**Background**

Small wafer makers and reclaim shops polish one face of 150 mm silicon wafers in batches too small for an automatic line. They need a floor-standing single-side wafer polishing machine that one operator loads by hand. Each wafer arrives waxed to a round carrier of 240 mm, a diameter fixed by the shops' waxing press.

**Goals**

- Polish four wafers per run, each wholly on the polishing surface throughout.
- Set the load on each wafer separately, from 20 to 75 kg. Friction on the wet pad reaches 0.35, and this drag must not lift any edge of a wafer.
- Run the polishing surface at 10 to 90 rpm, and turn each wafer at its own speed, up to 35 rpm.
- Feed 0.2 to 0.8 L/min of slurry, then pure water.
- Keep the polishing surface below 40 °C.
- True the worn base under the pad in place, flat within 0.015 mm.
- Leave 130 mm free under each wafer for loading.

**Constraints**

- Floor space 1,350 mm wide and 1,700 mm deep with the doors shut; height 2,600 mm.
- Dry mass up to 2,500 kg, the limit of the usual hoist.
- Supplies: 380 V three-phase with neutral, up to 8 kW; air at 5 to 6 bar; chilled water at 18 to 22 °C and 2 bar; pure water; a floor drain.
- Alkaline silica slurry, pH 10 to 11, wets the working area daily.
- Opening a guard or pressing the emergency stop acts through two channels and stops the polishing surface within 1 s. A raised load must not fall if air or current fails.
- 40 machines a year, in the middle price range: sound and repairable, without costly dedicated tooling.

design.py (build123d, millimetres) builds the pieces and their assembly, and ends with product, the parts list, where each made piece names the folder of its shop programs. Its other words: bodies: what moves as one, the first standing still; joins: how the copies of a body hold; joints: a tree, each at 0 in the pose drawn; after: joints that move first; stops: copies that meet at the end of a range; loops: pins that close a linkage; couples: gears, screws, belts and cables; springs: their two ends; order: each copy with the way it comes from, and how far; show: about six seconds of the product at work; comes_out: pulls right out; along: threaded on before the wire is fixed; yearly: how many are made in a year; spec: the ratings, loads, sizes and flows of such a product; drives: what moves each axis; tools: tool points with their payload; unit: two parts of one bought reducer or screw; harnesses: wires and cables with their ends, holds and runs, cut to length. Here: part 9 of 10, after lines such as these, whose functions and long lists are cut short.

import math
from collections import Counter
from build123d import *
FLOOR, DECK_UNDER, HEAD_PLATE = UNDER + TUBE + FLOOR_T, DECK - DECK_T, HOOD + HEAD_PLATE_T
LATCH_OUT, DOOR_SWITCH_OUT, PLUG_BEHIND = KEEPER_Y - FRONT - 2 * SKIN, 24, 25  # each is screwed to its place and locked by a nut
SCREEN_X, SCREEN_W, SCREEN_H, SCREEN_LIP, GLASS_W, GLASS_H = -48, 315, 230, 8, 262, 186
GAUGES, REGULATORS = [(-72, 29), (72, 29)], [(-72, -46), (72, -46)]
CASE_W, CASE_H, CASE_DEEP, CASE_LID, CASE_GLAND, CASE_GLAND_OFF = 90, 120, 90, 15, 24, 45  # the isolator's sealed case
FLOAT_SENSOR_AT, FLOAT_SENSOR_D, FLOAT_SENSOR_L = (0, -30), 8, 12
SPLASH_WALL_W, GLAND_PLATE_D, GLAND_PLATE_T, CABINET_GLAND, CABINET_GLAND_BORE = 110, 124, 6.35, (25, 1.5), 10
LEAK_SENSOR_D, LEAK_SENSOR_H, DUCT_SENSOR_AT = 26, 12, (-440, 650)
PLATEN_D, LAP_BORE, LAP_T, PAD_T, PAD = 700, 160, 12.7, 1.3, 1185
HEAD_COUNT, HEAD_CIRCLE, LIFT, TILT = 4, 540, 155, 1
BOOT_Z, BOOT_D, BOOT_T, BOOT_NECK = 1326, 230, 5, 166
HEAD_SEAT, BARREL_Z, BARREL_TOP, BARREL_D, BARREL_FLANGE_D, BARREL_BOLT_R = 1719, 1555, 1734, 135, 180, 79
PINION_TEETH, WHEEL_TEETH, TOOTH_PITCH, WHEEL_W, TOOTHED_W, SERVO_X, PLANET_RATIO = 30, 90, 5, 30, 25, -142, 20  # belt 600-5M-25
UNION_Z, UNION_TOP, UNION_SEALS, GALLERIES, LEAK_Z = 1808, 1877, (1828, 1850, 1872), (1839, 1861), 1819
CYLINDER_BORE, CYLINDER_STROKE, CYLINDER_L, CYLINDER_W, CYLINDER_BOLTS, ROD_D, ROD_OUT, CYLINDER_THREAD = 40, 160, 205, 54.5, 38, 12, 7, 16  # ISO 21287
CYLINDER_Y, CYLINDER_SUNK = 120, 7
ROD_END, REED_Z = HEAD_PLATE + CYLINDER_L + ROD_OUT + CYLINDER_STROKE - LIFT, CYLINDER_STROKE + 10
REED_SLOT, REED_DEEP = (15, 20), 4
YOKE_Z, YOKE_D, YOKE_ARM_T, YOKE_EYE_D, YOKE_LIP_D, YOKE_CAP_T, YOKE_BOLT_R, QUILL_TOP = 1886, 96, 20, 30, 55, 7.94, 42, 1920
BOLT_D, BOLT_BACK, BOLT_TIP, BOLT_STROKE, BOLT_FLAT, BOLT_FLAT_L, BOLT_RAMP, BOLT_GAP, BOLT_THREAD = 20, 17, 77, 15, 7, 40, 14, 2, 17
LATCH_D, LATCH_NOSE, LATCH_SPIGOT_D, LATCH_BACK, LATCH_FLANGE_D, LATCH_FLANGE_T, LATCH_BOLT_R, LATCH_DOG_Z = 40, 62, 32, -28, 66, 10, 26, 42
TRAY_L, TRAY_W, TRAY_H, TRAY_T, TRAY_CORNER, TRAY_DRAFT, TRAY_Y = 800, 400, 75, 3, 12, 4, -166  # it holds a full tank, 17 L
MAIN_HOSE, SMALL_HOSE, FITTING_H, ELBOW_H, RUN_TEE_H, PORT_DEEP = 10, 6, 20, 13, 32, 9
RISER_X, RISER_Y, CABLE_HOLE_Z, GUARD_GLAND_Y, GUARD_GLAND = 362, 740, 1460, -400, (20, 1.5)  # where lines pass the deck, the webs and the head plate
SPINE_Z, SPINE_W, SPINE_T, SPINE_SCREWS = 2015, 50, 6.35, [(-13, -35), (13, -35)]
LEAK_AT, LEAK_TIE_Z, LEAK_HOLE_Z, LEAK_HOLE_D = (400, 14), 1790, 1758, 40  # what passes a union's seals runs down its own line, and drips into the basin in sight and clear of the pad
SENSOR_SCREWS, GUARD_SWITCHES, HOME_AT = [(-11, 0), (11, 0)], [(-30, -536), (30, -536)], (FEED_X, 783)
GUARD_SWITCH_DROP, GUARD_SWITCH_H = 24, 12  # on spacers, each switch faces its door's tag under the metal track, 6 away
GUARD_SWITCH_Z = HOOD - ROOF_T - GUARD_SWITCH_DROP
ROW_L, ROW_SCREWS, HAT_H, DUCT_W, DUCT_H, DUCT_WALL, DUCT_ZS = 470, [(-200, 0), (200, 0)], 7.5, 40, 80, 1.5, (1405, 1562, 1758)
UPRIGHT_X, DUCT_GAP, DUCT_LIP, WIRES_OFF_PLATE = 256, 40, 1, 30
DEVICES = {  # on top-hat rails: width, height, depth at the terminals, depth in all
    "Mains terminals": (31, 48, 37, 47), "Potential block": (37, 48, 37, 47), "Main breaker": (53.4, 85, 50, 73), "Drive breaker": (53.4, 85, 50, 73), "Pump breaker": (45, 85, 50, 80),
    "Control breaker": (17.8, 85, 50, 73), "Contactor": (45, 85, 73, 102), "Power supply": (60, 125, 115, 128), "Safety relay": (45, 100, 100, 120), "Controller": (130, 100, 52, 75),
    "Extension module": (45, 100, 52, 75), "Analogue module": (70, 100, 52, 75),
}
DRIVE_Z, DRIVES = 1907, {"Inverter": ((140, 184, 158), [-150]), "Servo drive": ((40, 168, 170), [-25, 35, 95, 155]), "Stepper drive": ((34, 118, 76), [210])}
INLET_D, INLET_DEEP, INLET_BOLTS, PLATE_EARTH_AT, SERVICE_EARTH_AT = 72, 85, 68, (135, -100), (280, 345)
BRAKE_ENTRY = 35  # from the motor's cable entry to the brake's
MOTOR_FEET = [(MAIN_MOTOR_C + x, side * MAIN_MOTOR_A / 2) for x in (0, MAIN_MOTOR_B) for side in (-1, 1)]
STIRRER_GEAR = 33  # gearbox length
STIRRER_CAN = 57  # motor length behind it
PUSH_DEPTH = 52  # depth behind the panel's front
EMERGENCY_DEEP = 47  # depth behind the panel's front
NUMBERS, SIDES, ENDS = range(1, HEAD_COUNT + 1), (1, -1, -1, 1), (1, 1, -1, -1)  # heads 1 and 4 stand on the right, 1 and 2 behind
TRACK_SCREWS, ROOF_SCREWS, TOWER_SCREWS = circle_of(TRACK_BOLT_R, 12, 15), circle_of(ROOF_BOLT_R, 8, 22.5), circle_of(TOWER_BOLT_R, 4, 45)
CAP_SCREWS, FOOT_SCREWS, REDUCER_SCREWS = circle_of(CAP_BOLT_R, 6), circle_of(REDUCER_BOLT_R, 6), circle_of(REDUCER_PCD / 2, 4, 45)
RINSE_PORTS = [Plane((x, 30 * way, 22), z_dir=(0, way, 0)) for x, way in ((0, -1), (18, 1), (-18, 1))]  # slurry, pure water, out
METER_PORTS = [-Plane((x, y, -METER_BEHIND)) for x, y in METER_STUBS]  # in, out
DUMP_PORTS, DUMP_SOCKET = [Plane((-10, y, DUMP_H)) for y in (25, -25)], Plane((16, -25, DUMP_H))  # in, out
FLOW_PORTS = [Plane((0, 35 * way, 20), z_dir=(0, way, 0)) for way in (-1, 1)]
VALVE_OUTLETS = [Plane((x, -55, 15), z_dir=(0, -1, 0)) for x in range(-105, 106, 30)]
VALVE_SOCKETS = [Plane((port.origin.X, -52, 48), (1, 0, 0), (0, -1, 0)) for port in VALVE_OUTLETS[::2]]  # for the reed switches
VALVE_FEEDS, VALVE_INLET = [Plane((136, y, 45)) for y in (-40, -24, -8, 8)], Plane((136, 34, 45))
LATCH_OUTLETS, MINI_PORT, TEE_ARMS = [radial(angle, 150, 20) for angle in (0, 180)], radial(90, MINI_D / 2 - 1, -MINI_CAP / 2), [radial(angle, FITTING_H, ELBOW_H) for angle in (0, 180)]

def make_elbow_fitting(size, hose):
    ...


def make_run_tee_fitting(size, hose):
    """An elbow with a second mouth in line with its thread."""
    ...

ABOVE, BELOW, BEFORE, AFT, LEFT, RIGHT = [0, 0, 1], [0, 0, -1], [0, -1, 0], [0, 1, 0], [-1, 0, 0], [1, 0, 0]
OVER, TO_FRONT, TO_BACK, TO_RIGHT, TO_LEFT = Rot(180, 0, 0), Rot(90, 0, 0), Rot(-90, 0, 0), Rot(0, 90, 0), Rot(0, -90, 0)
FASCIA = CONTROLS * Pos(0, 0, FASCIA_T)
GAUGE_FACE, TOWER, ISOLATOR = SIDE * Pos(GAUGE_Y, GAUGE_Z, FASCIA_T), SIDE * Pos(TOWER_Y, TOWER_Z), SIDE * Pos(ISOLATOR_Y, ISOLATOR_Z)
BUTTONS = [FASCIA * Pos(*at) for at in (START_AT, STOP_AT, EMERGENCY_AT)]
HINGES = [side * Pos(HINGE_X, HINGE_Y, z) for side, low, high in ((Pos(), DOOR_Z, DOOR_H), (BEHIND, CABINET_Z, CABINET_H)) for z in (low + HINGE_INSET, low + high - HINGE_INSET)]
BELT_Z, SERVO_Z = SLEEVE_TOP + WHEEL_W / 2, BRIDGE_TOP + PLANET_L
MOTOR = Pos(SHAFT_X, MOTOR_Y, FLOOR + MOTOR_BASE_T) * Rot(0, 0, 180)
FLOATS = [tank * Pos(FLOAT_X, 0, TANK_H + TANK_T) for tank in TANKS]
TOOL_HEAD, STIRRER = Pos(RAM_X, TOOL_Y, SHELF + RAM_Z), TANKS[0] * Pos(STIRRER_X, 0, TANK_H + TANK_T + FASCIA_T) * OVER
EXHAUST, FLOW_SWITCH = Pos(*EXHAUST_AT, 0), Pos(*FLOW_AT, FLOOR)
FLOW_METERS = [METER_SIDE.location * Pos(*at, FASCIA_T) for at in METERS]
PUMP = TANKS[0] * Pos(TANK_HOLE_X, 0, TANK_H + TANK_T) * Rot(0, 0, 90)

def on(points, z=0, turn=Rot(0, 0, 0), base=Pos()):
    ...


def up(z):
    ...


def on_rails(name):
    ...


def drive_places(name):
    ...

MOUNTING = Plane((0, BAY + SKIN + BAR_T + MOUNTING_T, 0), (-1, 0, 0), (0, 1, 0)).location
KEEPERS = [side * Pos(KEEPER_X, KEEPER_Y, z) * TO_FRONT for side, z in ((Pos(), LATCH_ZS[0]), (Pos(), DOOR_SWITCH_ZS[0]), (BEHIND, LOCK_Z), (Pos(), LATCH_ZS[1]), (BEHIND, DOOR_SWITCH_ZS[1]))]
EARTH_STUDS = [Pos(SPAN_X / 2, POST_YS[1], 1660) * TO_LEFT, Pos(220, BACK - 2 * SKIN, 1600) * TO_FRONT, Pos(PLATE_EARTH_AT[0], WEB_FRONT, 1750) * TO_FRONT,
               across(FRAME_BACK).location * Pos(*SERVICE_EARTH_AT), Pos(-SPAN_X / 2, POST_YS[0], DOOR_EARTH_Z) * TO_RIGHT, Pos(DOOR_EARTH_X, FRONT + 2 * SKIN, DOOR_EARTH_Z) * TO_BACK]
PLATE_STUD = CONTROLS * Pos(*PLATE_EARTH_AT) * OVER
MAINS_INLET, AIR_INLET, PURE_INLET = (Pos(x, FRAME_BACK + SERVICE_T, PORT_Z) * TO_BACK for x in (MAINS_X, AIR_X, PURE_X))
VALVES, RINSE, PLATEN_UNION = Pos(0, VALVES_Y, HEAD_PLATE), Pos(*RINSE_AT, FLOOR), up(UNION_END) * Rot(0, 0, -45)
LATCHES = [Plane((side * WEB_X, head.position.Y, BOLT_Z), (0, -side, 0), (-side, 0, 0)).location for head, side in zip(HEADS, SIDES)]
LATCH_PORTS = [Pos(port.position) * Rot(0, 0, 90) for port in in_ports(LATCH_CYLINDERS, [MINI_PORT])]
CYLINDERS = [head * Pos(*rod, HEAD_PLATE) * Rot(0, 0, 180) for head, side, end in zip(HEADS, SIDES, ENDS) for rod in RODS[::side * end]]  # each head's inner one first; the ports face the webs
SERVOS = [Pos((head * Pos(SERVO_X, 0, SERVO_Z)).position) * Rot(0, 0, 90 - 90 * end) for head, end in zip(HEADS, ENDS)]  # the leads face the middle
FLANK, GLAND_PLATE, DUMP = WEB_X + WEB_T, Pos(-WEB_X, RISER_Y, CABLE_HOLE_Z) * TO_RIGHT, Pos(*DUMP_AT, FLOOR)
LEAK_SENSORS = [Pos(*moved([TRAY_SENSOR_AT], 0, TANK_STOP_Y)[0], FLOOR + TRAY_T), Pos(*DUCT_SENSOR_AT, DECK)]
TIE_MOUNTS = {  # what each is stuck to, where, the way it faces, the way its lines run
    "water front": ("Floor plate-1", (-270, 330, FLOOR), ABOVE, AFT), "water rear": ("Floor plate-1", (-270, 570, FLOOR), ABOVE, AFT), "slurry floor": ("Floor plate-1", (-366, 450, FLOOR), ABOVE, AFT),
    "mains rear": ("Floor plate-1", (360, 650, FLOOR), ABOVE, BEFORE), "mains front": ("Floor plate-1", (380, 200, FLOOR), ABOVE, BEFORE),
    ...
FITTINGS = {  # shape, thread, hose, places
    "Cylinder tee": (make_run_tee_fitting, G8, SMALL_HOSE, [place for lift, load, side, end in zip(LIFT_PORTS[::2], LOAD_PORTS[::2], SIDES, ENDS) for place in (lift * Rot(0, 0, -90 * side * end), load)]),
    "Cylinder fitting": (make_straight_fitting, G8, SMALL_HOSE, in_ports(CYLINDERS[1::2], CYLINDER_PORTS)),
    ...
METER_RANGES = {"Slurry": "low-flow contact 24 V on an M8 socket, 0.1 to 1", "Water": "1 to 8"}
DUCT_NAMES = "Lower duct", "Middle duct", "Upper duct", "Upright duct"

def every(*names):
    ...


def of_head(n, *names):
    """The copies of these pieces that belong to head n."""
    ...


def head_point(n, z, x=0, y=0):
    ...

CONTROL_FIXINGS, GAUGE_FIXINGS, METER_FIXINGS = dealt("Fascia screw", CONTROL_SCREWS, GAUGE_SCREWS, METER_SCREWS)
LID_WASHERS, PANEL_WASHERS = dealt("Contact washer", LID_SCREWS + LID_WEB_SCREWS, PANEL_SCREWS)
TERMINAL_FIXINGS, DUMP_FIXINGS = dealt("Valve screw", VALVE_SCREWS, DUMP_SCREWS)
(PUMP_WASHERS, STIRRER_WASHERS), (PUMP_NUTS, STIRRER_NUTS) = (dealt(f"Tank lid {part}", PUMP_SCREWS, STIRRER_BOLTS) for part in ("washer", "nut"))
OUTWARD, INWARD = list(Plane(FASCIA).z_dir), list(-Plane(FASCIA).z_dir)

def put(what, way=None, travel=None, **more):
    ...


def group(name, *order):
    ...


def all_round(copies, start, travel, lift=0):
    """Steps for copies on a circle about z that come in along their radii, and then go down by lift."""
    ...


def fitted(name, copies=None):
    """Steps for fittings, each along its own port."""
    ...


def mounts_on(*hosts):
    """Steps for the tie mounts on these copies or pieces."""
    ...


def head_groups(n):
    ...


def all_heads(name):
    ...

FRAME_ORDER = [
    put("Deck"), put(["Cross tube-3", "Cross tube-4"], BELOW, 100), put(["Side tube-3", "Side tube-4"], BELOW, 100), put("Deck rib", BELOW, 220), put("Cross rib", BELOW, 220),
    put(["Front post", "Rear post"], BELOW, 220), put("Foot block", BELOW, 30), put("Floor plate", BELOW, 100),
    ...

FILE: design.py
HEAD_BODIES = {
    "yoke": ("Yoke", "Lift rod", "Rod bush", "Rod washer", "Rod screw", "Yoke bearing outer", "Yoke cap", "Yoke cap screw", "Head union", "Head water fitting"),
    "spindle": ("Head spindle", "Yoke bearing inner", "Yoke lock nut", "Head union rotor", "Union seal", "Gimbal shell", "Nose seal", "Nose pin", "Bellows bearing inner"),
    "plate": ("Water cover", "Pressure plate", "Plate seal", "Plate screw", "Dome seal", "Hub", "Hub screw", "Hub plug", "Drive pin", "Drive ring", "Cushion ring", "Carrier", "Bayonet pin", "Ball plunger", "Wafer"),
    "boot": ("Bellows flange", "Bellows bearing outer", "Bellows bearing washer", "Bellows bearing screw", "Bellows ring", "Bellows screw"),
    "sleeve": ("Drive sleeve", "Sleeve bearing inner", "Sleeve lock nut", "Guide bush", "Head pulley", "Spline nut", "Spline nut screw"),
    "pinion": ("Planetary output", "Servo pulley"),
    "servo": ("Servo shaft", "Planetary input"),
    "bolt": ("Latch bolt", "Latch rod", "Latch rod nut"),
}

# The screws of platen, heads and stirrer are set with thread locker, and pipe threads with sealant.
# Carriers and wafers stand with their heads here; the operator locks them into the bayonets of the finished machine
ORDER = [
    group("frame", *FRAME_ORDER), put("@frame"), put("Edge trim", in_place="wound"), put("Leak grommet-1", LEFT, 30), put("Leak grommet-2", RIGHT, 30), put("Leak sensor-2", ABOVE, 1130),
    *(step for n in range(1, 5) for step in (group(f"foot {n}", put(f"Levelling foot-{n}"), put(f"Foot nut-{n}", ABOVE, 70)), put(f"@foot {n}", BELOW, 60))),

    group("reducer", put(["Worm reducer", "Worm wheel", "Worm shaft"]), put("Reducer flange", ABOVE, 20), put("Reducer screw", ABOVE, 50), put("Lower lip seal", ABOVE, 20)),
    # The taper bearings come apart: the cups are pressed into the bare housing and the cones onto the spindle, so that no force goes through the rollers
    group("spindle housing", put("Spindle housing"), put("Lower bearing cup", BELOW, 70), put("Grease baffle", ABOVE, 50), put("Upper bearing cup", ABOVE, 50)),
    group("seal cap", put("Seal cap"), put("Upper lip seal", ABOVE, 20)),
    group("main spindle", put("Main spindle"), put("@seal cap", BELOW, 530), put("Upper bearing cone", BELOW, 510), put("@spindle housing", BELOW, 510), put("Seal cap screw", ABOVE, 80),
          put("Lower bearing cone", BELOW, 270), put("Spindle lock nut", BELOW, 240), put("Spindle key", AFT, 190), put("Grease nipple", BEFORE, 100)),
    put("@main spindle", path=[[0, 0, 480], [0, -750, 0]]), put("Housing screw", path=[[0, 0, 110], [0, -750, 0]]), put("Grease relief", BEFORE, 450),
    put("@reducer", path=[[0, 0, -215], [0, -750, 0]]),
    *(put(screw, path=[[0, 0, 45], [0, 1000 if y > 1 else -700, 0]]) for screw, (x, y) in zip(every("Reducer flange screw"), FOOT_SCREWS)),
    group("union", put(["Platen union", "Platen union rotor"]), put("Union link", BELOW, 10), put("Union link screw", BELOW, 20), *fitted("Platen water fitting")),
    group("stay", put("Union stay"), put("Stay nut-1", ABOVE, 30), put("Stay nut-2", BELOW, 30)),
    put("@stay", path=[[0, 0, -70], [0, -500, 0]]), put("@union", path=[[0, 0, -30], [0, -600, 0]]), put("Stay nut-3", BELOW, 20),
    group("motor", put("Motor base"), put(["Main motor", "Main motor cowl", "Main motor shaft"], ABOVE, 20),
          *(put(f"Motor {part}-{k + 1}", path=[[0, 0, 25.5], [0, 1.3 * y, 0]]) for part in ("washer", "bolt") for k, (x, y) in enumerate(MOTOR_FEET))),
    put("@motor", path=[[0, 0, 10], [0, 750, 0]]),
    group("belt back", put("Belt guard back"), put("Belt guard pillar", LEFT, 40), put(every("Belt guard screw")[:2], RIGHT, 20)), put("@belt back", path=[[-55, 0, 0], [0, 950, 0]]),
    put(every("Belt guard bolt")[:2], path=[[0, 0, 20], [0, 600, 0]]), put("Belt guard bolt-3", AFT, 760),
    put(["Worm pulley", "Motor pulley"], path=[[-50, 0, 0], [0, 950, 0]]), put("Wedge belt", in_place="wound"),
    *(put(every(name)[k::2], path=[[0, 0, 60], [0, way, 0]]) for name in ("Motor base washer", "Motor base bolt") for k, way in enumerate((-800, 500))),
    put("Jack screw", BEFORE, 720),
    group("belt cover", put("Belt guard face"), put("Belt guard band", RIGHT, 20)), put("@belt cover", path=[[-60, 0, 0], [0, 950, 0]]), put(every("Belt guard screw")[2:], path=[[-20, 0, 0], [0, 750, 0]]),

    group("basin", put("Basin dish"), put("Basin fall", ABOVE, 90), put("Basin wall", ABOVE, 30), put("Basin flange", ABOVE, 20), put("Basin collar", ABOVE, 170), put("Basin hoop", BELOW, 20), put("Basin spacer", BELOW, 50), put("Drain spigot", BELOW, 50)),
    group("sieve", put("Drain sieve"), put("Overflow pipe", ABOVE, 20)),
    put("@basin", path=[[0, 0, 140], [0, -1150, 0]]), put("Basin screw", ABOVE, 230), put("@sieve", ABOVE, 230),
    group("table", put("Table"), put("Slinger", BELOW, 60), *all_round(every("Slinger screw"), 0, 30)),
    group("water pipe", put("Water pipe"), put("Pipe collar", ABOVE, 20)), put("Flange seal", ABOVE, 140), put("@table", path=[[0, 0, 140], [0, -960, 0]]), put("@water pipe", ABOVE, 1650),
    put("Table sealing ring", ABOVE, 100), put("Table screw", ABOVE, 150), put(["Table seal", "Cover seal"], ABOVE, 80), put("Table cover", path=[[0, 0, 80], [0, -960, 0]]), put(["Table cover screw", "Lap dowel"], ABOVE, 90),
    put("Lap plate", path=[[0, 0, 70], [0, -960, 0]]), put("Lap screw", ABOVE, 70), put(["Lap plug", "Lap centre"], ABOVE, 70), put("Polishing pad", path=[[0, 0, 60], [0, -960, 0]]),

    *(group(f"inner cylinder {n}", put(of_head(n, "Lift cylinder", "Lift rod")[::2]), put(f"Reed switch-{n}", ABOVE, 60), *mounts_on(f"Lift cylinder-{2 * n - 1}"),
            *fitted("Cylinder tee", of_head(n, "Cylinder tee"))) for n in NUMBERS),
    *(group(f"outer cylinder {n}", put(of_head(n, "Lift cylinder", "Lift rod")[1::2]), *fitted("Cylinder fitting", of_head(n, "Cylinder fitting"))) for n in NUMBERS),
    put(all_heads("inner cylinder") + all_heads("outer cylinder"), ABOVE, 430), put("Cylinder screw", BELOW, 50),
    group("top ring", put("Guard roof"), put("Upper track", BELOW, 10), put("Track screw", BELOW, 40), put("Guard switch spacer", BELOW, 30), put("Guard switch", BELOW, 30), put("Guard switch screw", BELOW, 50)),
    group("guard", put("Guard track-1"), put(["Guard pane", "Guard door"], ABOVE, 20), put(["Door grip", "Switch tag-1", "Switch tag-2"], ABOVE, 440), put("@top ring", ABOVE, 20)),
    put("@guard", BEFORE, 1200), put("Roof screw", BELOW, 40),
    *(put(screw, path=[[0, 0, 40], [-x, -y, 0], [0, -700, 0]]) for screw, (x, y) in zip(every("Rim screw"), TRACK_SCREWS)),

    group("facing unit", put("Facing bed"), put("Bed jack", BELOW, 40), put(["Facing stop pin", "Home switch", "Bed jack nut"], ABOVE, 30), put("Home switch screw", ABOVE, 40),
          put(["Facing rail", "Facing carriage"], ABOVE, 30), put("Rail screw", ABOVE, 50, aside={"Facing carriage-1": [0, 200, 0], "Facing carriage-2": [0, 200, 0]}),
          put("Facing ram", ABOVE, 20), put("Ram screw", ABOVE, 50), put("Nut bracket", ABOVE, 60), put("Nut bracket screw", RIGHT, 80), put("Feed nut", AFT, 140), put("Feed nut screw", AFT, 130),
          put("Facing motor wall", ABOVE, 80), put("Motor wall screw", BELOW, 40), put(["Feed motor", "Feed screw"], AFT, 500), put("Feed motor screw", AFT, 100),
          put("Facing cheek", ABOVE, 100), put("Facing cheek screw", BELOW, 40),
          put("Facing front wall", BEFORE, 100), put(["Feed bush", "Ram wiper"], BEFORE, 100), put("Front wall screw", BEFORE, 110), put("Facing shroud", ABOVE, 110),
          put(every("Shroud screw")[:2], LEFT, 20), put(every("Shroud screw")[2:], RIGHT, 20),
          put("Downfeed screw", BELOW, 100), put(["Dial washer", "Index pin"], ABOVE, 30), put("Downfeed dial", ABOVE, 30), put("Dial screw", RIGHT, 50)),
    group("tool head", put("Tool block"), put("Tool slide", BELOW, 70), put("Guide screw", AFT, 20), put("Facing tool", BELOW, 30), put(["Tool screw", "Tool clamp screw"], RIGHT, 30)),
    put("@facing unit", AFT, 600), put("Bed screw", path=[[0, 0, 57], [0, 320, 0]]),  # the jacks are set after a trial cut: 2.3 degrees of the rear pair take out 0.01 of cone
    put("@tool head", path=[[0, 0, -32], [70, 0, 0], [0, 0, 140], [0, -1000, 0]]), put("Tool block screw", path=[[0, 0, 75], [0, -1000, 0]]),
    group("exhaust", put("Exhaust pipe"), put("Exhaust flange", BELOW, 40), put("Exhaust sieve", BELOW, 10)), put("Exhaust gasket", ABOVE, 440), put("@exhaust", ABOVE, 460), put("Exhaust screw", ABOVE, 480),

    group("slurry pipe", put("Slurry pipe"), put("Slurry pipe flange", ABOVE, 50)), put("@slurry pipe", ABOVE, 870), put("Slurry pipe screw", ABOVE, 440),
    put("Distributor nut", path=[[0, 0, -30], [0, -730, 0]]), group("nozzles", put("Distributor"), *all_round(every("Nozzle"), 0, 20)), put("@nozzles", path=[[0, 0, -14.5], [0, -250, 0], [0, 0, 70], [0, -480, 0]]),

    *(step for n in NUMBERS for step in head_groups(n)),
    *(put(f"@pressure head {n}", path=[[0, 0, 160], [45 * side, 0, 0], [0, -1000, 0]]) for n, side in zip(NUMBERS, SIDES)),
    *(put(f"@boot {n}", BEFORE, 920) for n in NUMBERS),
    # The sleeves go over the spindles, as the seat of the bellows' bearing is too large for their bushes
    put("Head spindle", ABOVE, 920), put(all_heads("sleeve"), ABOVE, 610), put("Head housing screw", ABOVE, 440), put("Band clamp", in_place="opened"),
    *(put(copy, path=[[0, y, 0], [100 * side, 0, 0], [0, -900, 0]]) for n, side in zip(NUMBERS, SIDES) for copy, y in zip(of_head(n, "Nose pin", "Hub plug"), (-90, 20 * side, -20 * side))),
    put("Head pulley", ABOVE, 400), put("Spline nut", ABOVE, 400), put("Spline nut screw", ABOVE, 400),
    put(all_heads("head drive"), ABOVE, 430), put("Toothed belt", in_place="wound"), put("Bridge washer", ABOVE, 430), put("Bridge screw", ABOVE, 430),
    put(all_heads("union"), ABOVE, 350), put("Rod bush", ABOVE, 220), put(all_heads("yoke"), ABOVE, 340),  # a tube presses the bearing on by its inner ring
    put("Yoke lock nut", ABOVE, 240), put("Rod washer", ABOVE, 200), put("Rod screw", ABOVE, 220),
    *(put(what, path=[[-side * travel, 0, 0], [0, 0, 160]]) for n, side in zip(NUMBERS, SIDES) for what, travel in ((f"@latch {n}", 145), (of_head(n, "Latch screw"), 100))),
    put(["Latch tee", "Latch elbow"], ABOVE, 120),
    put(["Slurry elbow-1", "Leak fitting", "Valve terminal", "Guard gland"], ABOVE, 440), put(TERMINAL_FIXINGS, ABOVE, 440),
    group("spine", put("Water manifold"), *fitted("Manifold outlet"), *fitted("Manifold inlet"), put("Cable spine", ABOVE, 60), put("Manifold screw", ABOVE, 40)),
    put("@spine", ABOVE, 260), put(every("Spine screw")[:2], path=[[0, 20, 0], [60, 0, 0], [0, 0, 170]]), put(every("Spine screw")[2:], path=[[0, -20, 0], [60, 0, 0], [0, 0, 170]]),

    *(group(f"tank {n}", put(trough), put(f"Tank end-{2 * n - 1}", LEFT, 20), put(f"Tank end-{2 * n}", RIGHT, 20), *more)
      for n, trough, *more in ((1, "Tank trough"), (2, "Waste trough", put("Tank outlet", AFT, 20)))),
    group("paddle", put("Stirrer rod"), put("Stirrer paddle", BELOW, 20)),
    group("stirrer", put("Stirrer plate"), put(["Stirrer motor", "Stirrer motor shaft"], ABOVE, 30), put("Stirrer motor screw", BELOW, 30)),
    group("pump", put("Tank lid-1"), put(every("Lid cleat")[:2], BELOW, 20), put("Slurry pump", ABOVE, 240), put("Pump screw", ABOVE, 180), put(PUMP_WASHERS, BELOW, 230), put(PUMP_NUTS, BELOW, 230), *fitted("Pump fitting"),
          put("Slurry elbow-2", ABOVE, 20), put("Low level switch", BELOW, 240), put("Float nut-1", ABOVE, 160), put("@stirrer", ABOVE, 180), put(["Stirrer bolt", "Filler cap"], ABOVE, 180),
          put(STIRRER_WASHERS, BELOW, 230), put(STIRRER_NUTS, BELOW, 230), put("@paddle", BELOW, 230), put("Stirrer set screw", RIGHT, 60)),
    group("waste lid", put("Waste lid"), put("Waste inlet", ABOVE, 60), put(every("Lid cleat")[2:], BELOW, 20), put("High level switch", BELOW, 30), put("Float nut-2", ABOVE, 20)),
    put("Rinse valve", BEFORE, 800), put("Rinse valve screw", path=[[0, 0, 30], [0, -800, 0]]), put(["Flow switch", "Dump valve"], AFT, 300), put(["Flow switch screw", *DUMP_FIXINGS], path=[[0, 0, 30], [0, 300, 0]]),
    group("tray", put("Drip tray"), put("Tank stop", ABOVE, 80), put("Leak sensor-1", ABOVE, 80)),
    put("@tray", BEFORE, 480), put(["@tank 1", "@tank 2"], path=[[0, 0, TRAY_H], [0, -480, 0]]), put("@pump", path=[[0, 0, 225], [0, -480, 0]]), put("@waste lid", path=[[0, 0, 70], [0, -480, 0]]),
    put("Drain hose", in_place="threaded"), put(every("Drain clip")[:2], in_place="opened"),

    group("controls", put("Control plate"), put("Plate earth stud", INWARD, 20), put("Earth nut-7", INWARD, 20),
          put(["Touch panel", "Touch glass"], OUTWARD, 60), put(["Button barrel", "Start button", "Stop button", "Emergency stop body", "Emergency stop head"], OUTWARD, 40),
          put(["Screen clamp", "Button nut", "Emergency stop nut"], INWARD, 60), put(["Button contacts", "Emergency stop contacts"], INWARD, 60)),
    put("@controls", OUTWARD, 180), put(CONTROL_FIXINGS, OUTWARD, 120),
    group("gauges", put("Gauge plate"), put(["Pressure gauge", "Gauge pointer"], RIGHT, 60), put(["Air regulator", "Regulator knob"], LEFT, 80), put("Regulator nut", RIGHT, 40), *fitted("Regulator elbow")),
    put("@gauges", RIGHT, 170), put(GAUGE_FIXINGS, RIGHT, 120), put(["Tower foot", "Tower body", "Tower lens"], RIGHT, 120),
    *(put(screw, path=[[15, 0, 0], [0, 3 * y, 0], [120, 0, 0]]) for screw, (y, z) in zip(every("Tower screw"), TOWER_SCREWS)),
    group("meters", put("Meter plate"), put(["Slurry meter", "Slurry meter knob", "Water meter", "Water meter knob"], LEFT, 50), put("Meter nut", RIGHT, 40)),
    put(["Isolator dial", "Isolator handle"], RIGHT, 130), put("Isolator switch", path=[[-150, 0, 0], [0, -450, 0]]),

    group("electrics", put("Mounting plate"), put("Top hat rail", AFT, 20), put("Top hat screw", AFT, 20), put(list(DEVICES), RIGHT, 560), put([*DUCT_NAMES, *DRIVES], AFT, 140),
          put(["Duct screw", "Drive screw"], AFT, 190), put("Duct lid", AFT, 130)),
    put("@electrics", AFT, 330), put("Mounting plate screw", AFT, 330), put("Cabinet gland", path=[[12, 0, 0], [0, 220, 0]]),
    group("service panel", put("Service panel"), put("Waste outlet", BEFORE, 50), put(["Earth stud-4", "Port block", "Air filter"], BEFORE, 20), put(["Port block screw", "Air filter screw", "Bulkhead union", "Mains inlet"], AFT, 100),
          put("Inlet screw", AFT, 30), put(["Air filter nut", "Bulkhead nut", "Inlet nut", "Earth nut-4"], BEFORE, 100), *fitted("Block fitting"), *fitted("Filter elbow")),

    put(["Front seal strip", "Door latch", "Door switch-1"], BEFORE, 220), put([*every("Keeper nut")[:3], *every("Cross seal strip")[:2]], BEFORE, 220),
    put(["Cabinet seal strip", "Door switch-2"], AFT, 80), put(["Keeper nut-4", *every("Cross seal strip")[2:]], AFT, 60),
    group("rear panel", put("Rear panel"), put("Door stiffener-5", BEFORE, 30)),
    put("@service panel", AFT, 110), put("Waste hose", in_place="threaded"), put(every("Drain clip")[2:], in_place="opened"),
    put("@meters", LEFT, 150), put(METER_FIXINGS, LEFT, 120),  # the wet duct is piped through their opening
    put("@rear panel", AFT, 60), put(PANEL_WASHERS, AFT, 50), put("Rear panel screw", AFT, 50),
    group("front door", put("Front door"), put(every("Door stiffener")[:2], AFT, 30), put(every("Hinge cap half")[:2], LEFT, 20), put(["Switch tag-3", "Earth stud-6"], AFT, 30), put("Earth nut-6", AFT, 30)),
    group("cabinet door", put("Cabinet door"), put(every("Door stiffener")[2:4], BEFORE, 30), put(every("Hinge cap half")[2:], RIGHT, 20), put(["Switch tag-4", "Earth stud-2", every("Tie mount")[-1]], BEFORE, 30), put("Earth nut-2", BEFORE, 30),
          put(["Cabinet fan", "Cabinet outlet", "Lock housing"], AFT, 70), put("Lock nut", BEFORE, 60)),
    *(put(door, path=[[0, 0, 27], [0, way, 0]], turn={"at": list(pin.position), "axis": BELOW, "angle": 100}) for door, pin, way in (("@front door", HINGES[0], -220), ("@cabinet door", HINGES[2], 220))),
    put("Lock cam", path=[[0, -40, 0], [110, 0, 0], [0, -90, 0], [0, 0, 600]]),  # it is fitted with the door open
    put("Lid", ABOVE, 180), put(LID_WASHERS, ABOVE, 180), put("Lid screw", ABOVE, 190),
]


def hinge(name, on_body, moves, at, axis, **more):
    return {"name": name, "type": "hinge", "on": on_body, "moves": moves, "at": list(at), "axis": axis, **more}


def head_joints(n):
    return [
        {"name": f"head {n} lift", "type": "slide", "on": "frame", "moves": f"yoke {n}", "at": head_point(n, ROD_END, 0, CYLINDER_Y), "axis": ABOVE, "range": [0, LIFT],
         "after": {f"head {n} latch": BOLT_STROKE}},  # 0 is a wafer on the pad; the cylinder has 5 more below, for a faced lap plate
        {"name": f"head {n} latch", "type": "slide", "on": "frame", "moves": f"bolt {n}", "at": list((LATCHES[n - 1] * up(LATCH_DOG_Z)).position), "axis": [SIDES[n - 1], 0, 0], "range": [0, BOLT_STROKE]},
        hinge(f"head {n} turn", f"yoke {n}", f"spindle {n}", head_point(n, YOKE_Z), ABOVE),
        {"name": f"head {n} gimbal", "type": "ball", "on": f"spindle {n}", "moves": f"plate {n}", "at": head_point(n, PAD), "axis": ABOVE,
         "range": {"tilt": [-TILT, TILT], "lean": [-TILT, TILT], "turn": [-1, 1]}, "after": {f"head {n} lift": 20}, "holds_by": "load"},
        hinge(f"head {n} boot", f"spindle {n}", f"boot {n}", head_point(n, BOOT_Z), ABOVE),
        hinge(f"head {n} sleeve", "frame", f"sleeve {n}", head_point(n, BARREL_TOP), ABOVE),
        hinge(f"head {n} pinion", "frame", f"pinion {n}", head_point(n, BELT_Z, SERVO_X), ABOVE),
        hinge(f"head {n} servo", "frame", f"servo {n}", head_point(n, SERVO_Z, SERVO_X), ABOVE),
    ]


def guard_at(angle):
    return {f"{side} guard door": angle for side in ("right", "left")}


def heads_at(**values):
    return {f"head {n} {joint}": value for n in NUMBERS for joint, value in values.items()}


# Cables and hoses
#
# Supplies
#   380 V three-phase with neutral and earth, 16 A: inlet, isolator, mains terminals, main breaker C20. Two contactors in series then feed
#     breaker C13, the platen's brake, the main motor's fan and the inverter, main motor (9.5 A); breaker C13, four servo drives on phase and neutral (230 V, 2.8 A each), head motors; motor breaker, contactor, slurry pump (0.3 A).
#   24 V, 10 A: from the power supply behind breaker C6, with 0 V earthed. Two outputs, which feed all the cores of 0.14 mm2, are fused at 2 A: controller, screen and switches (1.6 A);
#     the valve terminal's reed switches, and fan (0.3 A). Two are fused at 4 A: tower, rinse valve, stirrer and pump contactor (2 A);
#     and, by way of the safety relay, stepper drive, dump valve, lifting and proportional valves and main contactors (3.6 A). Neutral and earth pass the isolator on fixed terminals.
# The emergency stop, the two guard switches and the switches of the front and cabinet doors each have two channels into the safety relay, which drops both contactors,
#   the stepper's supply, both coils of the dump valve, and the supply of the lifting, proportional and latches' valves. It resets only when the contactors and both spools have dropped.
# With the contactors open or the mains off, springs close the brake: 40 N m on 0.09 kg m2 at the motor stop the platen from 100 rpm in 0.35 s. The servo drives short their motors.
# Start, stop, the four reed switches (by way of the valve terminal), the home switch, the flow contacts of water and slurry and the two tanks' level switches are inputs of the controller.
# So are the leak sensors in the drip tray and the wet duct: either stops the cycle and the pump, shuts off the pure water and lights the tower.
# Its output module switches the lifting valves, latches' valve, rinse valve, stirrer, pump contactor and tower. All that stands on the tanks' lids is plugged, so that they lift off.
# Air, 6 bar: filter, dump valve, valve terminal. One panel regulator sets the lifting pressure and the other the 1.9 bar that carry most of a head's weight; a 5/3 valve puts either under the pistons.
#   When the dump valve drops, the air above the pistons leaves through the proportional valves' reverse-flow checks, and the air trapped below carries each head's weight; a head caught on its way down first sinks by up to 9.
#   A 3/2 valve draws back the four latches; with a guard open, or without air or current, their springs shoot the bolts under the raised heads.
# Chilled water, 2 bar: port block, platen union, table, flow switch, port block; beside this, meter and needle valve, manifold, the four heads, manifold, port block.
#   The leak port of each head's union has a line of its own to the basin, which falls by 85 to its elbow in the head plate with the head down.
# Slurry: the pump sends 9 L/min round to the stirred tank. From this loop 0.1 to 1 L/min pass the rinse valve (or pure water does), meter and needle valve, distributor and nozzles;
#   then pad, basin, sieve, waste tank and the outlet in the service panel. The mist leaves by the exhaust pipe.

COLOURS = {"L1": "brown", "L2": "black", "L3": "grey", "N": "blue", "PE": "green-yellow", "24V": "red", "0V": "blue"}


def phases(name):
    return [f"{name} L{k}" for k in (1, 2, 3)]


def numbered(name, count=HEAD_COUNT):
    return [f"{name} {k + 1}" for k in range(count)]


def end(copy, by, place, **more):
    plane = Plane(place)
    return {"on": copy, "by": by, "at": list(plane.origin), "out": list(plane.z_dir), "row": list(plane.x_dir), **more}


def mouths(name):
    shape, _, _, places = FITTINGS[name]
    return [place * (Pos(FITTING_H, 0, ELBOW_H) * TO_RIGHT if shape in (make_elbow_fitting, make_run_tee_fitting) else up(FITTING_H)) for place in places]


def mouth(name, n=1):
    return end(f"{name}-{n}", "fitting", mouths(name)[n - 1])


def run_mouth(name, n=1):
    return end(f"{name}-{n}", "fitting", FITTINGS[name][3][n - 1] * up(RUN_TEE_H))


def shoulder(copy, side, u=0, pitch=2.5):
    """Terminals of a rail device that are entered from the front, above (1) or below (-1) its nose."""
    name, n = copy.split("-")
    _, h, deep, _ = DEVICES[name]
    return end(copy, "spring", on_rails(name)[int(n) - 1] * Pos(u, side * 0.42 * h, deep + 2), pitch=pitch, fitted_in_place=True)


def drive_face(copy, v, by, **more):
    name, n = copy.split("-")
    return end(copy, by, drive_places(name)[int(n) - 1] * Pos(0, v, DRIVES[name][0][2]), **more)


def ties(radius, *names):
    return {name: {"tie": f"Tie mount-{list(TIE_MOUNTS).index(name) + 1}", "at": list(Vector(at) + Vector(face) * (5 + radius)), "along": way}
            for name, (_, at, face, way) in TIE_MOUNTS.items() if name in names}


def spine_tie(x, y, z):
    return {"tie": "Cable spine-1", "at": [x, y, SPINE_Z + z], "along": AFT}


def tied(*via):
    return {"via": list(via), "cover": "ties"}


def hose(d, start, finish, material="PU"):
    return f"{material} hose {d}x{d - 2}", d, start, finish, [], 0


def harness(name, ends, holds, runs, cables=(), wires=(), after="@service panel"):
    """Cables are (kind, diameter, from, to, nets, amps) and wires (mm2, amps, nets, end, end, ...); each net takes an end's next free pin."""
    pins = {key: {} for key in ends}
    pin = lambda key, net: pins[key].setdefault(net, str(len(pins[key]) + 1))
    colour = lambda net: COLOURS.get(net.split()[-1], "white")
    return {"name": name, "after": after, "ends": ends, "holds": holds, "runs": runs,
            "cables": [{"kind": kind, "d": d, "from": a, "to": b, **({"cores": [[net, pin(a, net), pin(b, net), colour(net), amps] for net in nets]} if nets else {})} for kind, d, a, b, nets, amps in cables],
            "wires": [[net, f"{a}.{pin(a, net)}", f"{b}.{pin(b, net)}", f"{mm2} mm2 {colour(net)}", amps] for mm2, amps, nets, *chain in wires for net in nets for a, b in zip(chain, chain[1:])]}


def short_hose(name, d, start, finish, length, *points):
    return harness(name, {"a": start, "b": finish}, {}, [["a", length, *points, "b"]], [hose(d, "a", "b")])


def held_hose(name, start, finish, *way):
    """A small hose along these lengths, points and ties."""
    return harness(name, {"a": start, "b": finish}, ties(SMALL_HOSE / 2, *way), [["a", *way, "b"]], [hose(SMALL_HOSE, "a", "b")])


def port_end(copy, place, port):
    return end(copy, "fitting", place * port.location)


def passage(of, bar, bore, inlet, outlet):
    """Inlet and outlet are the places of its two mouths, which face outward."""
    return {"of": of, "bar": bar, "bore": bore, "in": list((inlet * up(-3)).position), "out": list((outlet * up(-3)).position)}


def servo_lead(n, z):
    return end(f"Servo motor-{n}", "lead", SERVOS[n - 1] * Pos(0, -39, z) * TO_FRONT)


def plate_wiring(wires):
    """Single wires with ferrules: from the top or bottom of each device into the nearest duct, and from row to row through the upright duct.
    They are tied together in the upright duct and from the far end of each row to its last device."""
    ends, holds, taps, runs = {}, {}, {z: {} for z in DUCT_ZS}, []
    inside = lambda x, z: [x, MOUNTING.position.Y + WIRES_OFF_PLATE, z]
    for key in dict.fromkeys(key for wire in wires for key in wire[3:]):
        copy, side = key.rsplit(" ", 1)
        name, n = copy.split("-")
        place, half, deep = (on_rails(name)[int(n) - 1], DEVICES[name][1] / 2, WIRES_OFF_PLATE) if name in DEVICES else (drive_places(name)[int(n) - 1], DRIVES[name][0][1] / 2 - 12.5, 2 * WIRES_OFF_PLATE)
        ends[key] = end(copy, "ferrule", place * (Pos(0, half, deep) * TO_BACK if side == "top" else Pos(0, -half, deep) * TO_FRONT), pitch=4)
        at = ends[key]["at"]
        row = taps[min(DUCT_ZS, key=lambda z: abs(z - at[2]))]
        row[key] = next((fork for fork in row.values() if abs(fork - at[0]) < 12), round(at[0]))
    for duct, (z, row) in zip(DUCT_NAMES, taps.items()):
        xs = sorted({*row.values(), UPRIGHT_X})
        holds |= {f"{x} {z}": {"at": inside(x, z), "along": RIGHT if x < UPRIGHT_X else ABOVE} for x in xs}
        runs += [{"via": [key, math.ceil(math.dist(ends[key]["at"], inside(x, z))), f"{x} {z}"], "dressed": True, **({"cover": "ties"} if x == xs[0] else {})} for key, x in row.items()]
        runs += [{"via": [f"{a} {z}", b - a + 1, f"{b} {z}"], "in": f"{duct}-1" if a + b < ROW_L else "Upright duct-1", "dressed": True} for a, b in zip(xs, xs[1:])]
    runs += [{"via": [f"{UPRIGHT_X} {a}", b - a + 1, f"{UPRIGHT_X} {b}"], "in": "Upright duct-1", "dressed": True, "cover": "ties"} for a, b in zip(DUCT_ZS, DUCT_ZS[1:])]
    return harness("Mounting plate", ends, holds, runs, wires=wires, after="Duct screw-1")


HOSES = [
    harness("Platen water", {"in": mouth("Block fitting", 1), "out": port_end("Flow switch-1", FLOW_SWITCH, FLOW_PORTS[0]), "supply": mouth("Platen water fitting", 1), "return": mouth("Platen water fitting", 2)},
            ties(9, "water front", "water rear"),
            [["supply", 500, [-120, 150, 340], "water front"], ["return", 520, [-130, 170, 360], "water front"], ["water front", 243, "water rear"], ["water rear", 330, "in"], ["water rear", 88, "out"]],
            [hose(MAIN_HOSE, "in", "supply"), hose(MAIN_HOSE, "return", "out")]),
    short_hose("Platen return", MAIN_HOSE, port_end("Flow switch-1", FLOW_SWITCH, FLOW_PORTS[1]), mouth("Block fitting", 3), 155),
    harness("Left riser", {"in": mouth("Block fitting", 2), "out": mouth("Block fitting", 4), "supply": mouth("Manifold inlet", 1), "return": mouth("Manifold inlet", 2),
                           "valve": port_end("Rinse valve-1", RINSE, RINSE_PORTS[2]), "pipe": mouth("Slurry elbow"), "coil": end("Rinse valve-1", "lead", RINSE * Pos(0, 22, 70) * TO_BACK),
                           "module": shoulder("Extension module-1", -1, 12), "flow": end("Flow switch-1", "lead", FLOW_SWITCH * up(48)), "controller": shoulder("Controller-1", -1),
                           "float": end("Slurry meter-1", "M8 3", FLOW_METERS[0] * Pos(*FLOAT_SENSOR_AT, -FLOAT_SENSOR_L) * OVER),
                           **{name: end(f"Leak sensor-{n}", "lead", LEAK_SENSORS[n - 1] * up(LEAK_SENSOR_H)) for n, name in ((1, "tray"), (2, "duct"))},
                           **{f"{name} {way}": port_end(f"{name} meter-1", place, port) for name, place in zip(METER_RANGES, FLOW_METERS) for way, port in zip(("in", "out"), METER_PORTS)}},
            {**ties(7, "slurry floor", "slurry side"), **ties(11, "left rib", "left low", "left high"), "spine": spine_tie(0, 300, -SPINE_T - 11),
             "gland": {"by": "Cabinet gland-1", "at": list((GLAND_PLATE * up(GLAND_PLATE_T + 10)).position), "along": RIGHT}},
            [["in", 670, "left rib"], ["out", 635, "left rib"], ["valve", 275, "slurry floor"], ["coil", 295, "slurry floor"], tied("slurry floor", 555, [-430, 730, 270], "slurry side", 445, "left rib"),
             tied("left rib", 373, "left low", 376, "left high", 865, [-390, 560, 1820], [-312, 460, 1850], [-80, 440, 1960], "spine"),
             ["flow", 660, "left rib"], ["tray", 650, [-275, 30, 305], [-290, 250, 250], "slurry floor"], ["duct", 280, "left low"],
             tied("left low", 280, [-365, 765, 1400], "gland"), tied("gland", 400, [-60, 775, 1570], "controller"),
             ["left low", 275, [-370, 745, 1380], "float"], ["left low", 240, "Slurry in"], ["left low", 260, "Water in"], ["Slurry out", 235, "left high"], ["Water out", 240, "left high"],
             ["gland", 320, [-150, 775, 1570], "module"], ["spine", 275, "supply"], ["spine", 262, "return"], ["spine", 395, [0, 160, 1850], "pipe"]],
            [*(hose(MAIN_HOSE, *way) for way in (("in", "Water in"), ("Water out", "supply"), ("return", "out"), ("valve", "Slurry in"), ("Slurry out", "pipe"))),
             ("2x0.5 cable", 5, "module", "coil", ["rinse", "0V"], 0.35), ("2x0.14 cable", 2.8, "controller", "flow", ["24V", "cooling"], 0.01),
             ("2x0.14 cable", 2.8, "controller", "float", ["24V", "slurry flow"], 0.01),
             *(("3x0.14 cable", 3.2, "controller", name, ["24V", "0V", f"{name} dry"], 0.02) for name in ("tray", "duct"))]),
    *(short_hose(f"Head water {k}", SMALL_HOSE, mouth("Manifold outlet", k), mouth("Head water fitting", k + (k + 1) // 2), 200) for k in range(1, 2 * HEAD_COUNT + 1)),
    *(held_hose(f"Union leak {n}", mouth("Head water fitting", 3 * n - 2), mouth("Leak fitting", n), 285, [72 * side, 72 * end, (LEAK_Z + LEAK_TIE_Z) / 2], f"leak {n}", 207, [312 * side, 8 * end, LEAK_HOLE_Z])
      for n, side, end in zip(NUMBERS, SIDES, ENDS)),
    *(short_hose(f"Cylinder link {k}", SMALL_HOSE, run_mouth("Cylinder tee", k), mouth("Cylinder fitting", k), 285, head_point((k + 1) // 2, place.position.Z, 102))
      for k, place in enumerate(mouths("Cylinder fitting"), 1)),
    short_hose("Slurry", MAIN_HOSE, run_mouth("Pump fitting"), port_end("Rinse valve-1", RINSE, RINSE_PORTS[0]), 475, [-320, 55, 320]),
    short_hose("Slurry return", MAIN_HOSE, mouth("Pump fitting"), mouth("Slurry elbow", 2), 102),
    harness("Pure water", {"inlet": end("Bulkhead union-2", "fitting", PURE_INLET * up(-30) * OVER), "valve": port_end("Rinse valve-1", RINSE, RINSE_PORTS[1])}, ties(5, "pure water"),
            [["inlet", 385, "pure water", 325, "valve"]], [hose(MAIN_HOSE, "inlet", "valve")]),
    harness("Air inlet", {"inlet": end("Bulkhead union-1", "fitting", AIR_INLET * up(-30) * OVER), "filter": mouth("Filter elbow", 1)}, {},
            [["inlet", 500, [-45, 740, 250], [35, 665, 285], [115, 740, 320], "filter"]], [hose(MAIN_HOSE, "inlet", "filter", "PA")]),
    harness("Air link", {"filter": mouth("Filter elbow", 2), "dump": port_end("Dump valve-1", DUMP, DUMP_PORTS[0])}, {}, [["filter", 245, "dump"]], [hose(MAIN_HOSE, "filter", "dump", "PA")]),
    harness("Air riser", {"dump": port_end("Dump valve-1", DUMP, DUMP_PORTS[1]), "valves": port_end("Valve terminal-1", VALVES, VALVE_INLET),
                          "coils": end("Dump valve-1", "M12 5", DUMP * DUMP_SOCKET.location), "relay": shoulder("Safety relay-1", -1, -14)}, {**ties(7, "air rib", "air low"), **ties(5, "air high")},
            [["dump", 655, "air rib"], ["coils", 615, "air rib"], tied("air rib", 385, "air low"), ["air low", 343, "air high", 725, [390, 580, 1830], [312, 478, 1860], [180, 484, 1850], "valves"],
             ["air low", 565, [350, 780, 1430], [312, 762, 1485], [170, 815, 1590], "relay"]],
            [hose(MAIN_HOSE, "dump", "valves", "PA"), ("5x0.34 cable", 5.2, "relay", "coils", [*numbered("air on", 2), "0V", *numbered("vented", 2)], 0.13)]),
    harness("Regulators", {**{f"elbow {k}": mouth("Regulator elbow", k) for k in (1, 2, 4, 5)}, **{f"feed {k}": port_end("Valve terminal-1", VALVES, port) for k, port in zip((1, 2, 4, 5), VALVE_FEEDS)}},
            {"outer": {"at": [340, 435, 1825], "along": LEFT}, "inner": {"at": [230, 435, 1825], "along": LEFT}},
            [*([f"elbow {k}", length, [385, 400, 1830], "outer"] for k, length in ((1, 380), (2, 295), (4, 215), (5, 150))),
             {"via": ["outer", 110, "inner"], "cover": "spiral"}, *(["inner", 130, f"feed {k}"] for k in (1, 2, 4, 5))],
            [hose(SMALL_HOSE, f"elbow {k}", f"feed {k}") for k in (1, 2, 4, 5)]),
    *(short_hose(f"Gauge {n}", SMALL_HOSE, mouth("Regulator elbow", 3 * n), end(f"Pressure gauge-{n}", "fitting", place * up(-42) * OVER), 200, list((place * Pos(0, -20, -135)).position))
      for n, place in enumerate(on(GAUGES, base=GAUGE_FACE), 1)),
    harness("Cylinders", {**{f"valve {k}": port_end("Valve terminal-1", VALVES, port) for k, port in enumerate(VALVE_OUTLETS)},
                          **{f"cylinder {k}": mouth("Cylinder tee", k + 1) for k in range(2 * HEAD_COUNT)},
                          **{f"reed {n}": end(f"Reed switch-{n}", "lead", place * Pos(-CYLINDER_W / 2, sum(REED_SLOT) / 2, REED_Z) * OVER) for n, place in zip(NUMBERS, CYLINDERS[::2])},
                          **{f"input {n}": end("Valve terminal-1", "M8 3", VALVES * socket.location, keyed="label") for n, socket in zip(NUMBERS, VALVE_SOCKETS)}},
            {**ties(11.5, "cylinders rear", "cylinders front"), **ties(8.5, "cylinders left", "cylinders right"), **ties(4.5, *numbered("cylinder face"))},
            [*([f"valve {k}", length, "cylinders rear"] for k, length in enumerate((175, 150, 135, 123, 123, 135, 150, 175))), {"via": ["cylinders rear", 156, "cylinders front"], "cover": "spiral"},
             *([f"input {n}", length, "cylinders rear"] for n, length in zip(NUMBERS, (160, 115, 105, 135))),
             *(tied("cylinders front", 225, f"cylinders {side}") for side in ("left", "right")),
             *(run for n, side, end in zip(NUMBERS, SIDES, ENDS) for fork in ["cylinders right" if side > 0 else "cylinders left"]
               for run in ([fork, 100, f"cylinder {2 * n - 2}"], tied(fork, 160, [226 * side, 30 * end, HEAD_PLATE + 40], f"cylinder face {n}"))),
             *([f"cylinder face {n}", length, name] for n in NUMBERS for length, name in ((82, f"cylinder {2 * n - 1}"), (76, f"reed {n}")))],
            [*(hose(SMALL_HOSE, f"valve {k}", f"cylinder {k}") for k in range(2 * HEAD_COUNT)), *(("2x0.14 cable", 2.8, f"input {n}", f"reed {n}", ["air 24V", f"raised {n}"], 0.01) for n in NUMBERS)]),
    *(held_hose(f"Latch feed {n}", port_end("Valve terminal-1", VALVES, LATCH_OUTLETS[n - 1]), port_end(f"Latch tee-{n}", LATCH_PORTS[n - 1], TEE_ARMS[0]), 455, *way, f"latch feed {n}", 140)
      for n, way in ((1, ([235, 464, 1800], [312, 445, 1890], [365, 420, 1960])), (2, ([-235, 430, 1790], [-312, 424, 1875], [-365, 415, 1960])))),
    *(held_hose(f"Latch link {n}", port_end(f"Latch tee-{n}", LATCH_PORTS[n - 1], TEE_ARMS[1]), mouth("Latch elbow", 3 - n), 122, f"link rear {n}", 111, f"link front {n}", 122) for n in (1, 2)),
]

CABLES = [
    harness("Mains", {"supply": end("Mains inlet-1", "screw", MAINS_INLET * up(-INLET_DEEP) * OVER, pitch=9), "isolator": end("Isolator switch-1", "lead", ISOLATOR * Pos(0, -CASE_H / 2 - CASE_GLAND, -CASE_GLAND_OFF) * TO_FRONT)},
            ties(7, "mains rear", "mains front", "mains side"), [["supply", 185, "mains rear", 455, "mains front", 675, [435, 50, 215], [450, -200, 240], "mains side", 225, "isolator"]],
            [("5x4 cable", 14, "supply", "isolator", [*phases("mains"), "N", "PE"], 16)]),
    harness("Right riser", {"isolator": end("Isolator switch-1", "lead", ISOLATOR * Pos(0, CASE_H / 2 + CASE_GLAND, -CASE_GLAND_OFF) * TO_BACK), "terminals": shoulder("Mains terminals-1", -1, pitch=6),
                            "motor": end("Main motor-1", "lead", MOTOR * Pos(-100, 59, 245) * TO_BACK), "inverter": end("Inverter-1", "screw", drive_places("Inverter")[0] * Pos(30, -79.5, 125) * TO_FRONT, pitch=9),
                            "pump": end("Slurry pump-1", "M12 power 4", PUMP * Pos(0, 68, 130)), "contactor": shoulder("Contactor-3", -1, pitch=9),
                            "switch": end("Door switch-1", "lead", KEEPERS[1] * up(-PLUG_BEHIND) * OVER), "relay": shoulder("Safety relay-1", -1), "controller": shoulder("Controller-1", -1, -45),
                            "low": end("Low level switch-1", "M8 3", FLOATS[0] * up(9), keyed="label"), "high": end("High level switch-1", "M8 3", FLOATS[1] * up(9), keyed="label"),
                            "stirrer": end("Stirrer motor-1", "M12 4", STIRRER * up(-STIRRER_GEAR - STIRRER_CAN) * OVER), "module": shoulder("Extension module-1", -1, -12),
                            "brake": end("Main motor-1", "lead", MOTOR * Pos(-100 - BRAKE_ENTRY, 59, 245) * TO_BACK), "breaker": shoulder("Drive breaker-1", 1, pitch=9)},
            {**ties(6, "cross rib"), **ties(10, "rib front"), **ties(12, "rib rear", "riser"), **ties(3.5, "cabinet"), "hole": {"at": [312, 755, CABLE_HOLE_Z - 15], "along": LEFT}},
            [["isolator", 290, "rib front"], ["switch", 375, "rib front"], ["pump", 440, "cross rib"], tied("cross rib", 545, [300, -170, 770], "rib front"), ["motor", 800, [40, 270, 470], [330, 320, 720], "rib rear"],
             tied("rib front", 504, "rib rear", 525, [338, 700, 930], "riser", 325, [390, 740, 1390], "hole"), ["hole", 146, "terminals"], ["hole", 505, [140, 770, 1560], "inverter"],
             ["hole", 350, [150, 800, 1560], "relay"], ["hole", 200, "cabinet", 415, [-170, 780, 1420], "contactor"],
             ["low", 610, [-200, -230, 800], "cross rib"], ["high", 520, [-70, -240, 780], "cross rib"], ["hole", 440, [130, 815, 1570], "controller"],
             ["brake", 770, [70, 280, 470], [330, 335, 710], "rib rear"], ["hole", 440, [100, 790, 1500], "breaker"], ["stirrer", 380, [-70, -230, 800], "cross rib"], ["cabinet", 475, [-60, 790, 1450], [-110, 770, 1590], "module"]],
            [("5x4 cable", 14, "isolator", "terminals", [*phases("switched"), "N", "PE"], 16), ("4x2.5 screened cable", 10, "inverter", "motor", [*phases("motor"), "PE"], 9.5),
             ("3x1.5 cable", 7, "breaker", "brake", phases("inverter"), 0.5),  # brake and fan
             ("4x0.75 cable", 6.5, "contactor", "pump", [*phases("pump"), "PE"], 0.3), ("4x0.25 cable", 4.5, "relay", "switch", ["24V", "0V", *numbered("door", 2)], 0.1),
             *(("2x0.14 screened cable", 3.2, "controller", name, ["24V", f"{name} level"], 0.01) for name in ("low", "high")), ("2x0.5 cable", 5, "module", "stirrer", ["stir", "0V"], 1.3)]),
    harness("Service panel earth", {"inlet": end("Mains inlet-1", "screw", MAINS_INLET * Pos(0, -24, -INLET_DEEP) * OVER), "panel": end("Earth stud-4", "ring M6", EARTH_STUDS[3] * up(4) * TO_RIGHT, row=BEFORE)},
            {}, [["inlet", 310, [370, 785, 290], [345, 892, 345], "panel"]], wires=[(4, 0, ["PE"], "inlet", "panel")]),
    harness("Front door earth", {"frame": end("Earth stud-5", "ring M6", EARTH_STUDS[4] * up(4) * TO_RIGHT, row=RIGHT), "door": end("Earth stud-6", "ring M6", EARTH_STUDS[5] * up(4) * TO_BACK, row=AFT)},
            {}, [["frame", 270, "door"]], wires=[(4, 0, ["PE"], "frame", "door")], after="@front door"),
    harness("Control plate earth", {"plate": end("Plate earth stud-1", "ring M6", PLATE_STUD * up(4) * TO_RIGHT, row=INWARD), "frame": end("Earth stud-3", "ring M6", EARTH_STUDS[2] * up(4) * TO_RIGHT, row=BEFORE)},
            {}, [["plate", 200, "frame"]], wires=[(2.5, 0, ["PE"], "plate", "frame")]),
    harness("Servo power", {**{f"motor {n}": servo_lead(n, 55) for n in NUMBERS}, **{f"drive {n}": drive_face(f"Servo drive-{n}", 25, "spring", pitch=5) for n in NUMBERS}},
            {"heads": spine_tie(15, 130, 9), "rear": spine_tie(15, 560, 9), "fork": {"at": [-50, 870, 1985], "along": BELOW}},
            [["motor 1", 175, [45, 85, 1990], "heads"], ["motor 2", 260, [-50, 60, 2020], "heads"], ["motor 3", 330, [-40, -50, 2030], "heads"], ["motor 4", 310, [45, -50, 2020], "heads"],
             tied("heads", 432, "rear", 360, [-30, 820, 2035], "fork"), *(["fork", length, f"drive {n}"] for n, length in zip(NUMBERS, (135, 100, 118, 160)))],
            [("4x0.5 screened cable", 6.2, f"drive {n}", f"motor {n}", [*phases(f"head {n}"), "PE"], 2.8) for n in NUMBERS]),
    harness("Signals", {**{f"encoder {n}": servo_lead(n, 75) for n in NUMBERS}, **{f"drive {n}": drive_face(f"Servo drive-{n}", -5, "spring", pitch=2.5, fitted_in_place=True) for n in NUMBERS},
                        **{f"guard {n}": end(f"Guard switch-{n}", "M8 4", Pos(x, y + 13, GUARD_SWITCH_Z - GUARD_SWITCH_H / 2) * TO_BACK, keyed="label") for n, (x, y) in enumerate(GUARD_SWITCHES, 1)},
                        "start": end("Button contacts-1", "screw", BUTTONS[0] * Pos(10, 0, -PUSH_DEPTH) * OVER, fitted_in_place=True),
                        "stop": end("Button contacts-2", "screw", BUTTONS[1] * Pos(-10, 0, -PUSH_DEPTH) * OVER, fitted_in_place=True),
                        "emergency": end("Emergency stop contacts-1", "screw", BUTTONS[2] * up(-EMERGENCY_DEEP) * OVER, pitch=5, fitted_in_place=True), "tower": end("Tower foot-1", "spring", TOWER * OVER, pitch=2.5, fitted_in_place=True),
                        "screen": end("Touch panel-1", "pluggable 3.81 4", FASCIA * Pos(SCREEN_X, -60, -45) * OVER),
                        "valves": end("Valve terminal-1", "D-sub 25", VALVES * Pos(-136, 0, 45) * Rot(0, 0, 90)), "inputs": end("Valve terminal-1", "M12 4", VALVES * Pos(-136, 44, 45)),
                        "controller": shoulder("Controller-1", 1), "module": shoulder("Extension module-1", 1), "analogue": shoulder("Analogue module-1", 1), "relay": shoulder("Safety relay-1", 1)},
            {"gland": {"by": "Guard gland-1", "at": [0, GUARD_GLAND_Y, HEAD_PLATE + 10], "along": ABOVE}, "front": spine_tie(-12, -270, 9), "heads": spine_tie(-12, 130, 12), "spine": spine_tie(-12, 480, 13),
             "rear": {"at": [-15, 570, SPINE_Z + 22], "along": AFT}, "fork": {"at": [-80, 895, 1960], "along": BELOW}, **ties(2.5, "beam"), **ties(8, "console"), **ties(11, "signals")},
            [["guard 1", 150, [-8, -425, 1662], "gland"], ["guard 2", 150, [8, -425, 1662], "gland"],
             *([name, length, "console"] for name, length in (("gland", 225), ("start", 195), ("stop", 220), ("emergency", 250), ("screen", 235))),
             ["tower", 278, [345, -363, 2070], "beam", 375, [60, -400, 2040], "front"], tied("console", 270, [20, -410, 2010], "front", 402, "heads", 352, "spine", 92, "rear"),
             ["encoder 1", 190, [40, 95, 2020], "heads"], ["encoder 2", 165, [-45, 95, 2005], "heads"], ["encoder 3", 305, [-45, -40, 2020], "heads"], ["encoder 4", 320, [45, -50, 2040], "heads"],
             ["valves", 390, [-100, 440, 1995], "rear"], ["inputs", 360, [-105, 470, 1995], "rear"],
             tied("rear", 385, [-70, 835, 2030], "fork"), *(["fork", length, f"drive {n}"] for n, length in zip(NUMBERS, (185, 145, 135, 160))),
             tied("rear", 485, [-200, 730, 2030], "signals"),
             *(tied("signals", length, [x, 790, 1720], name) for length, x, name in ((300, -220, "analogue"), (340, -180, "module"), (410, -110, "controller"), (470, -20, "relay")))],
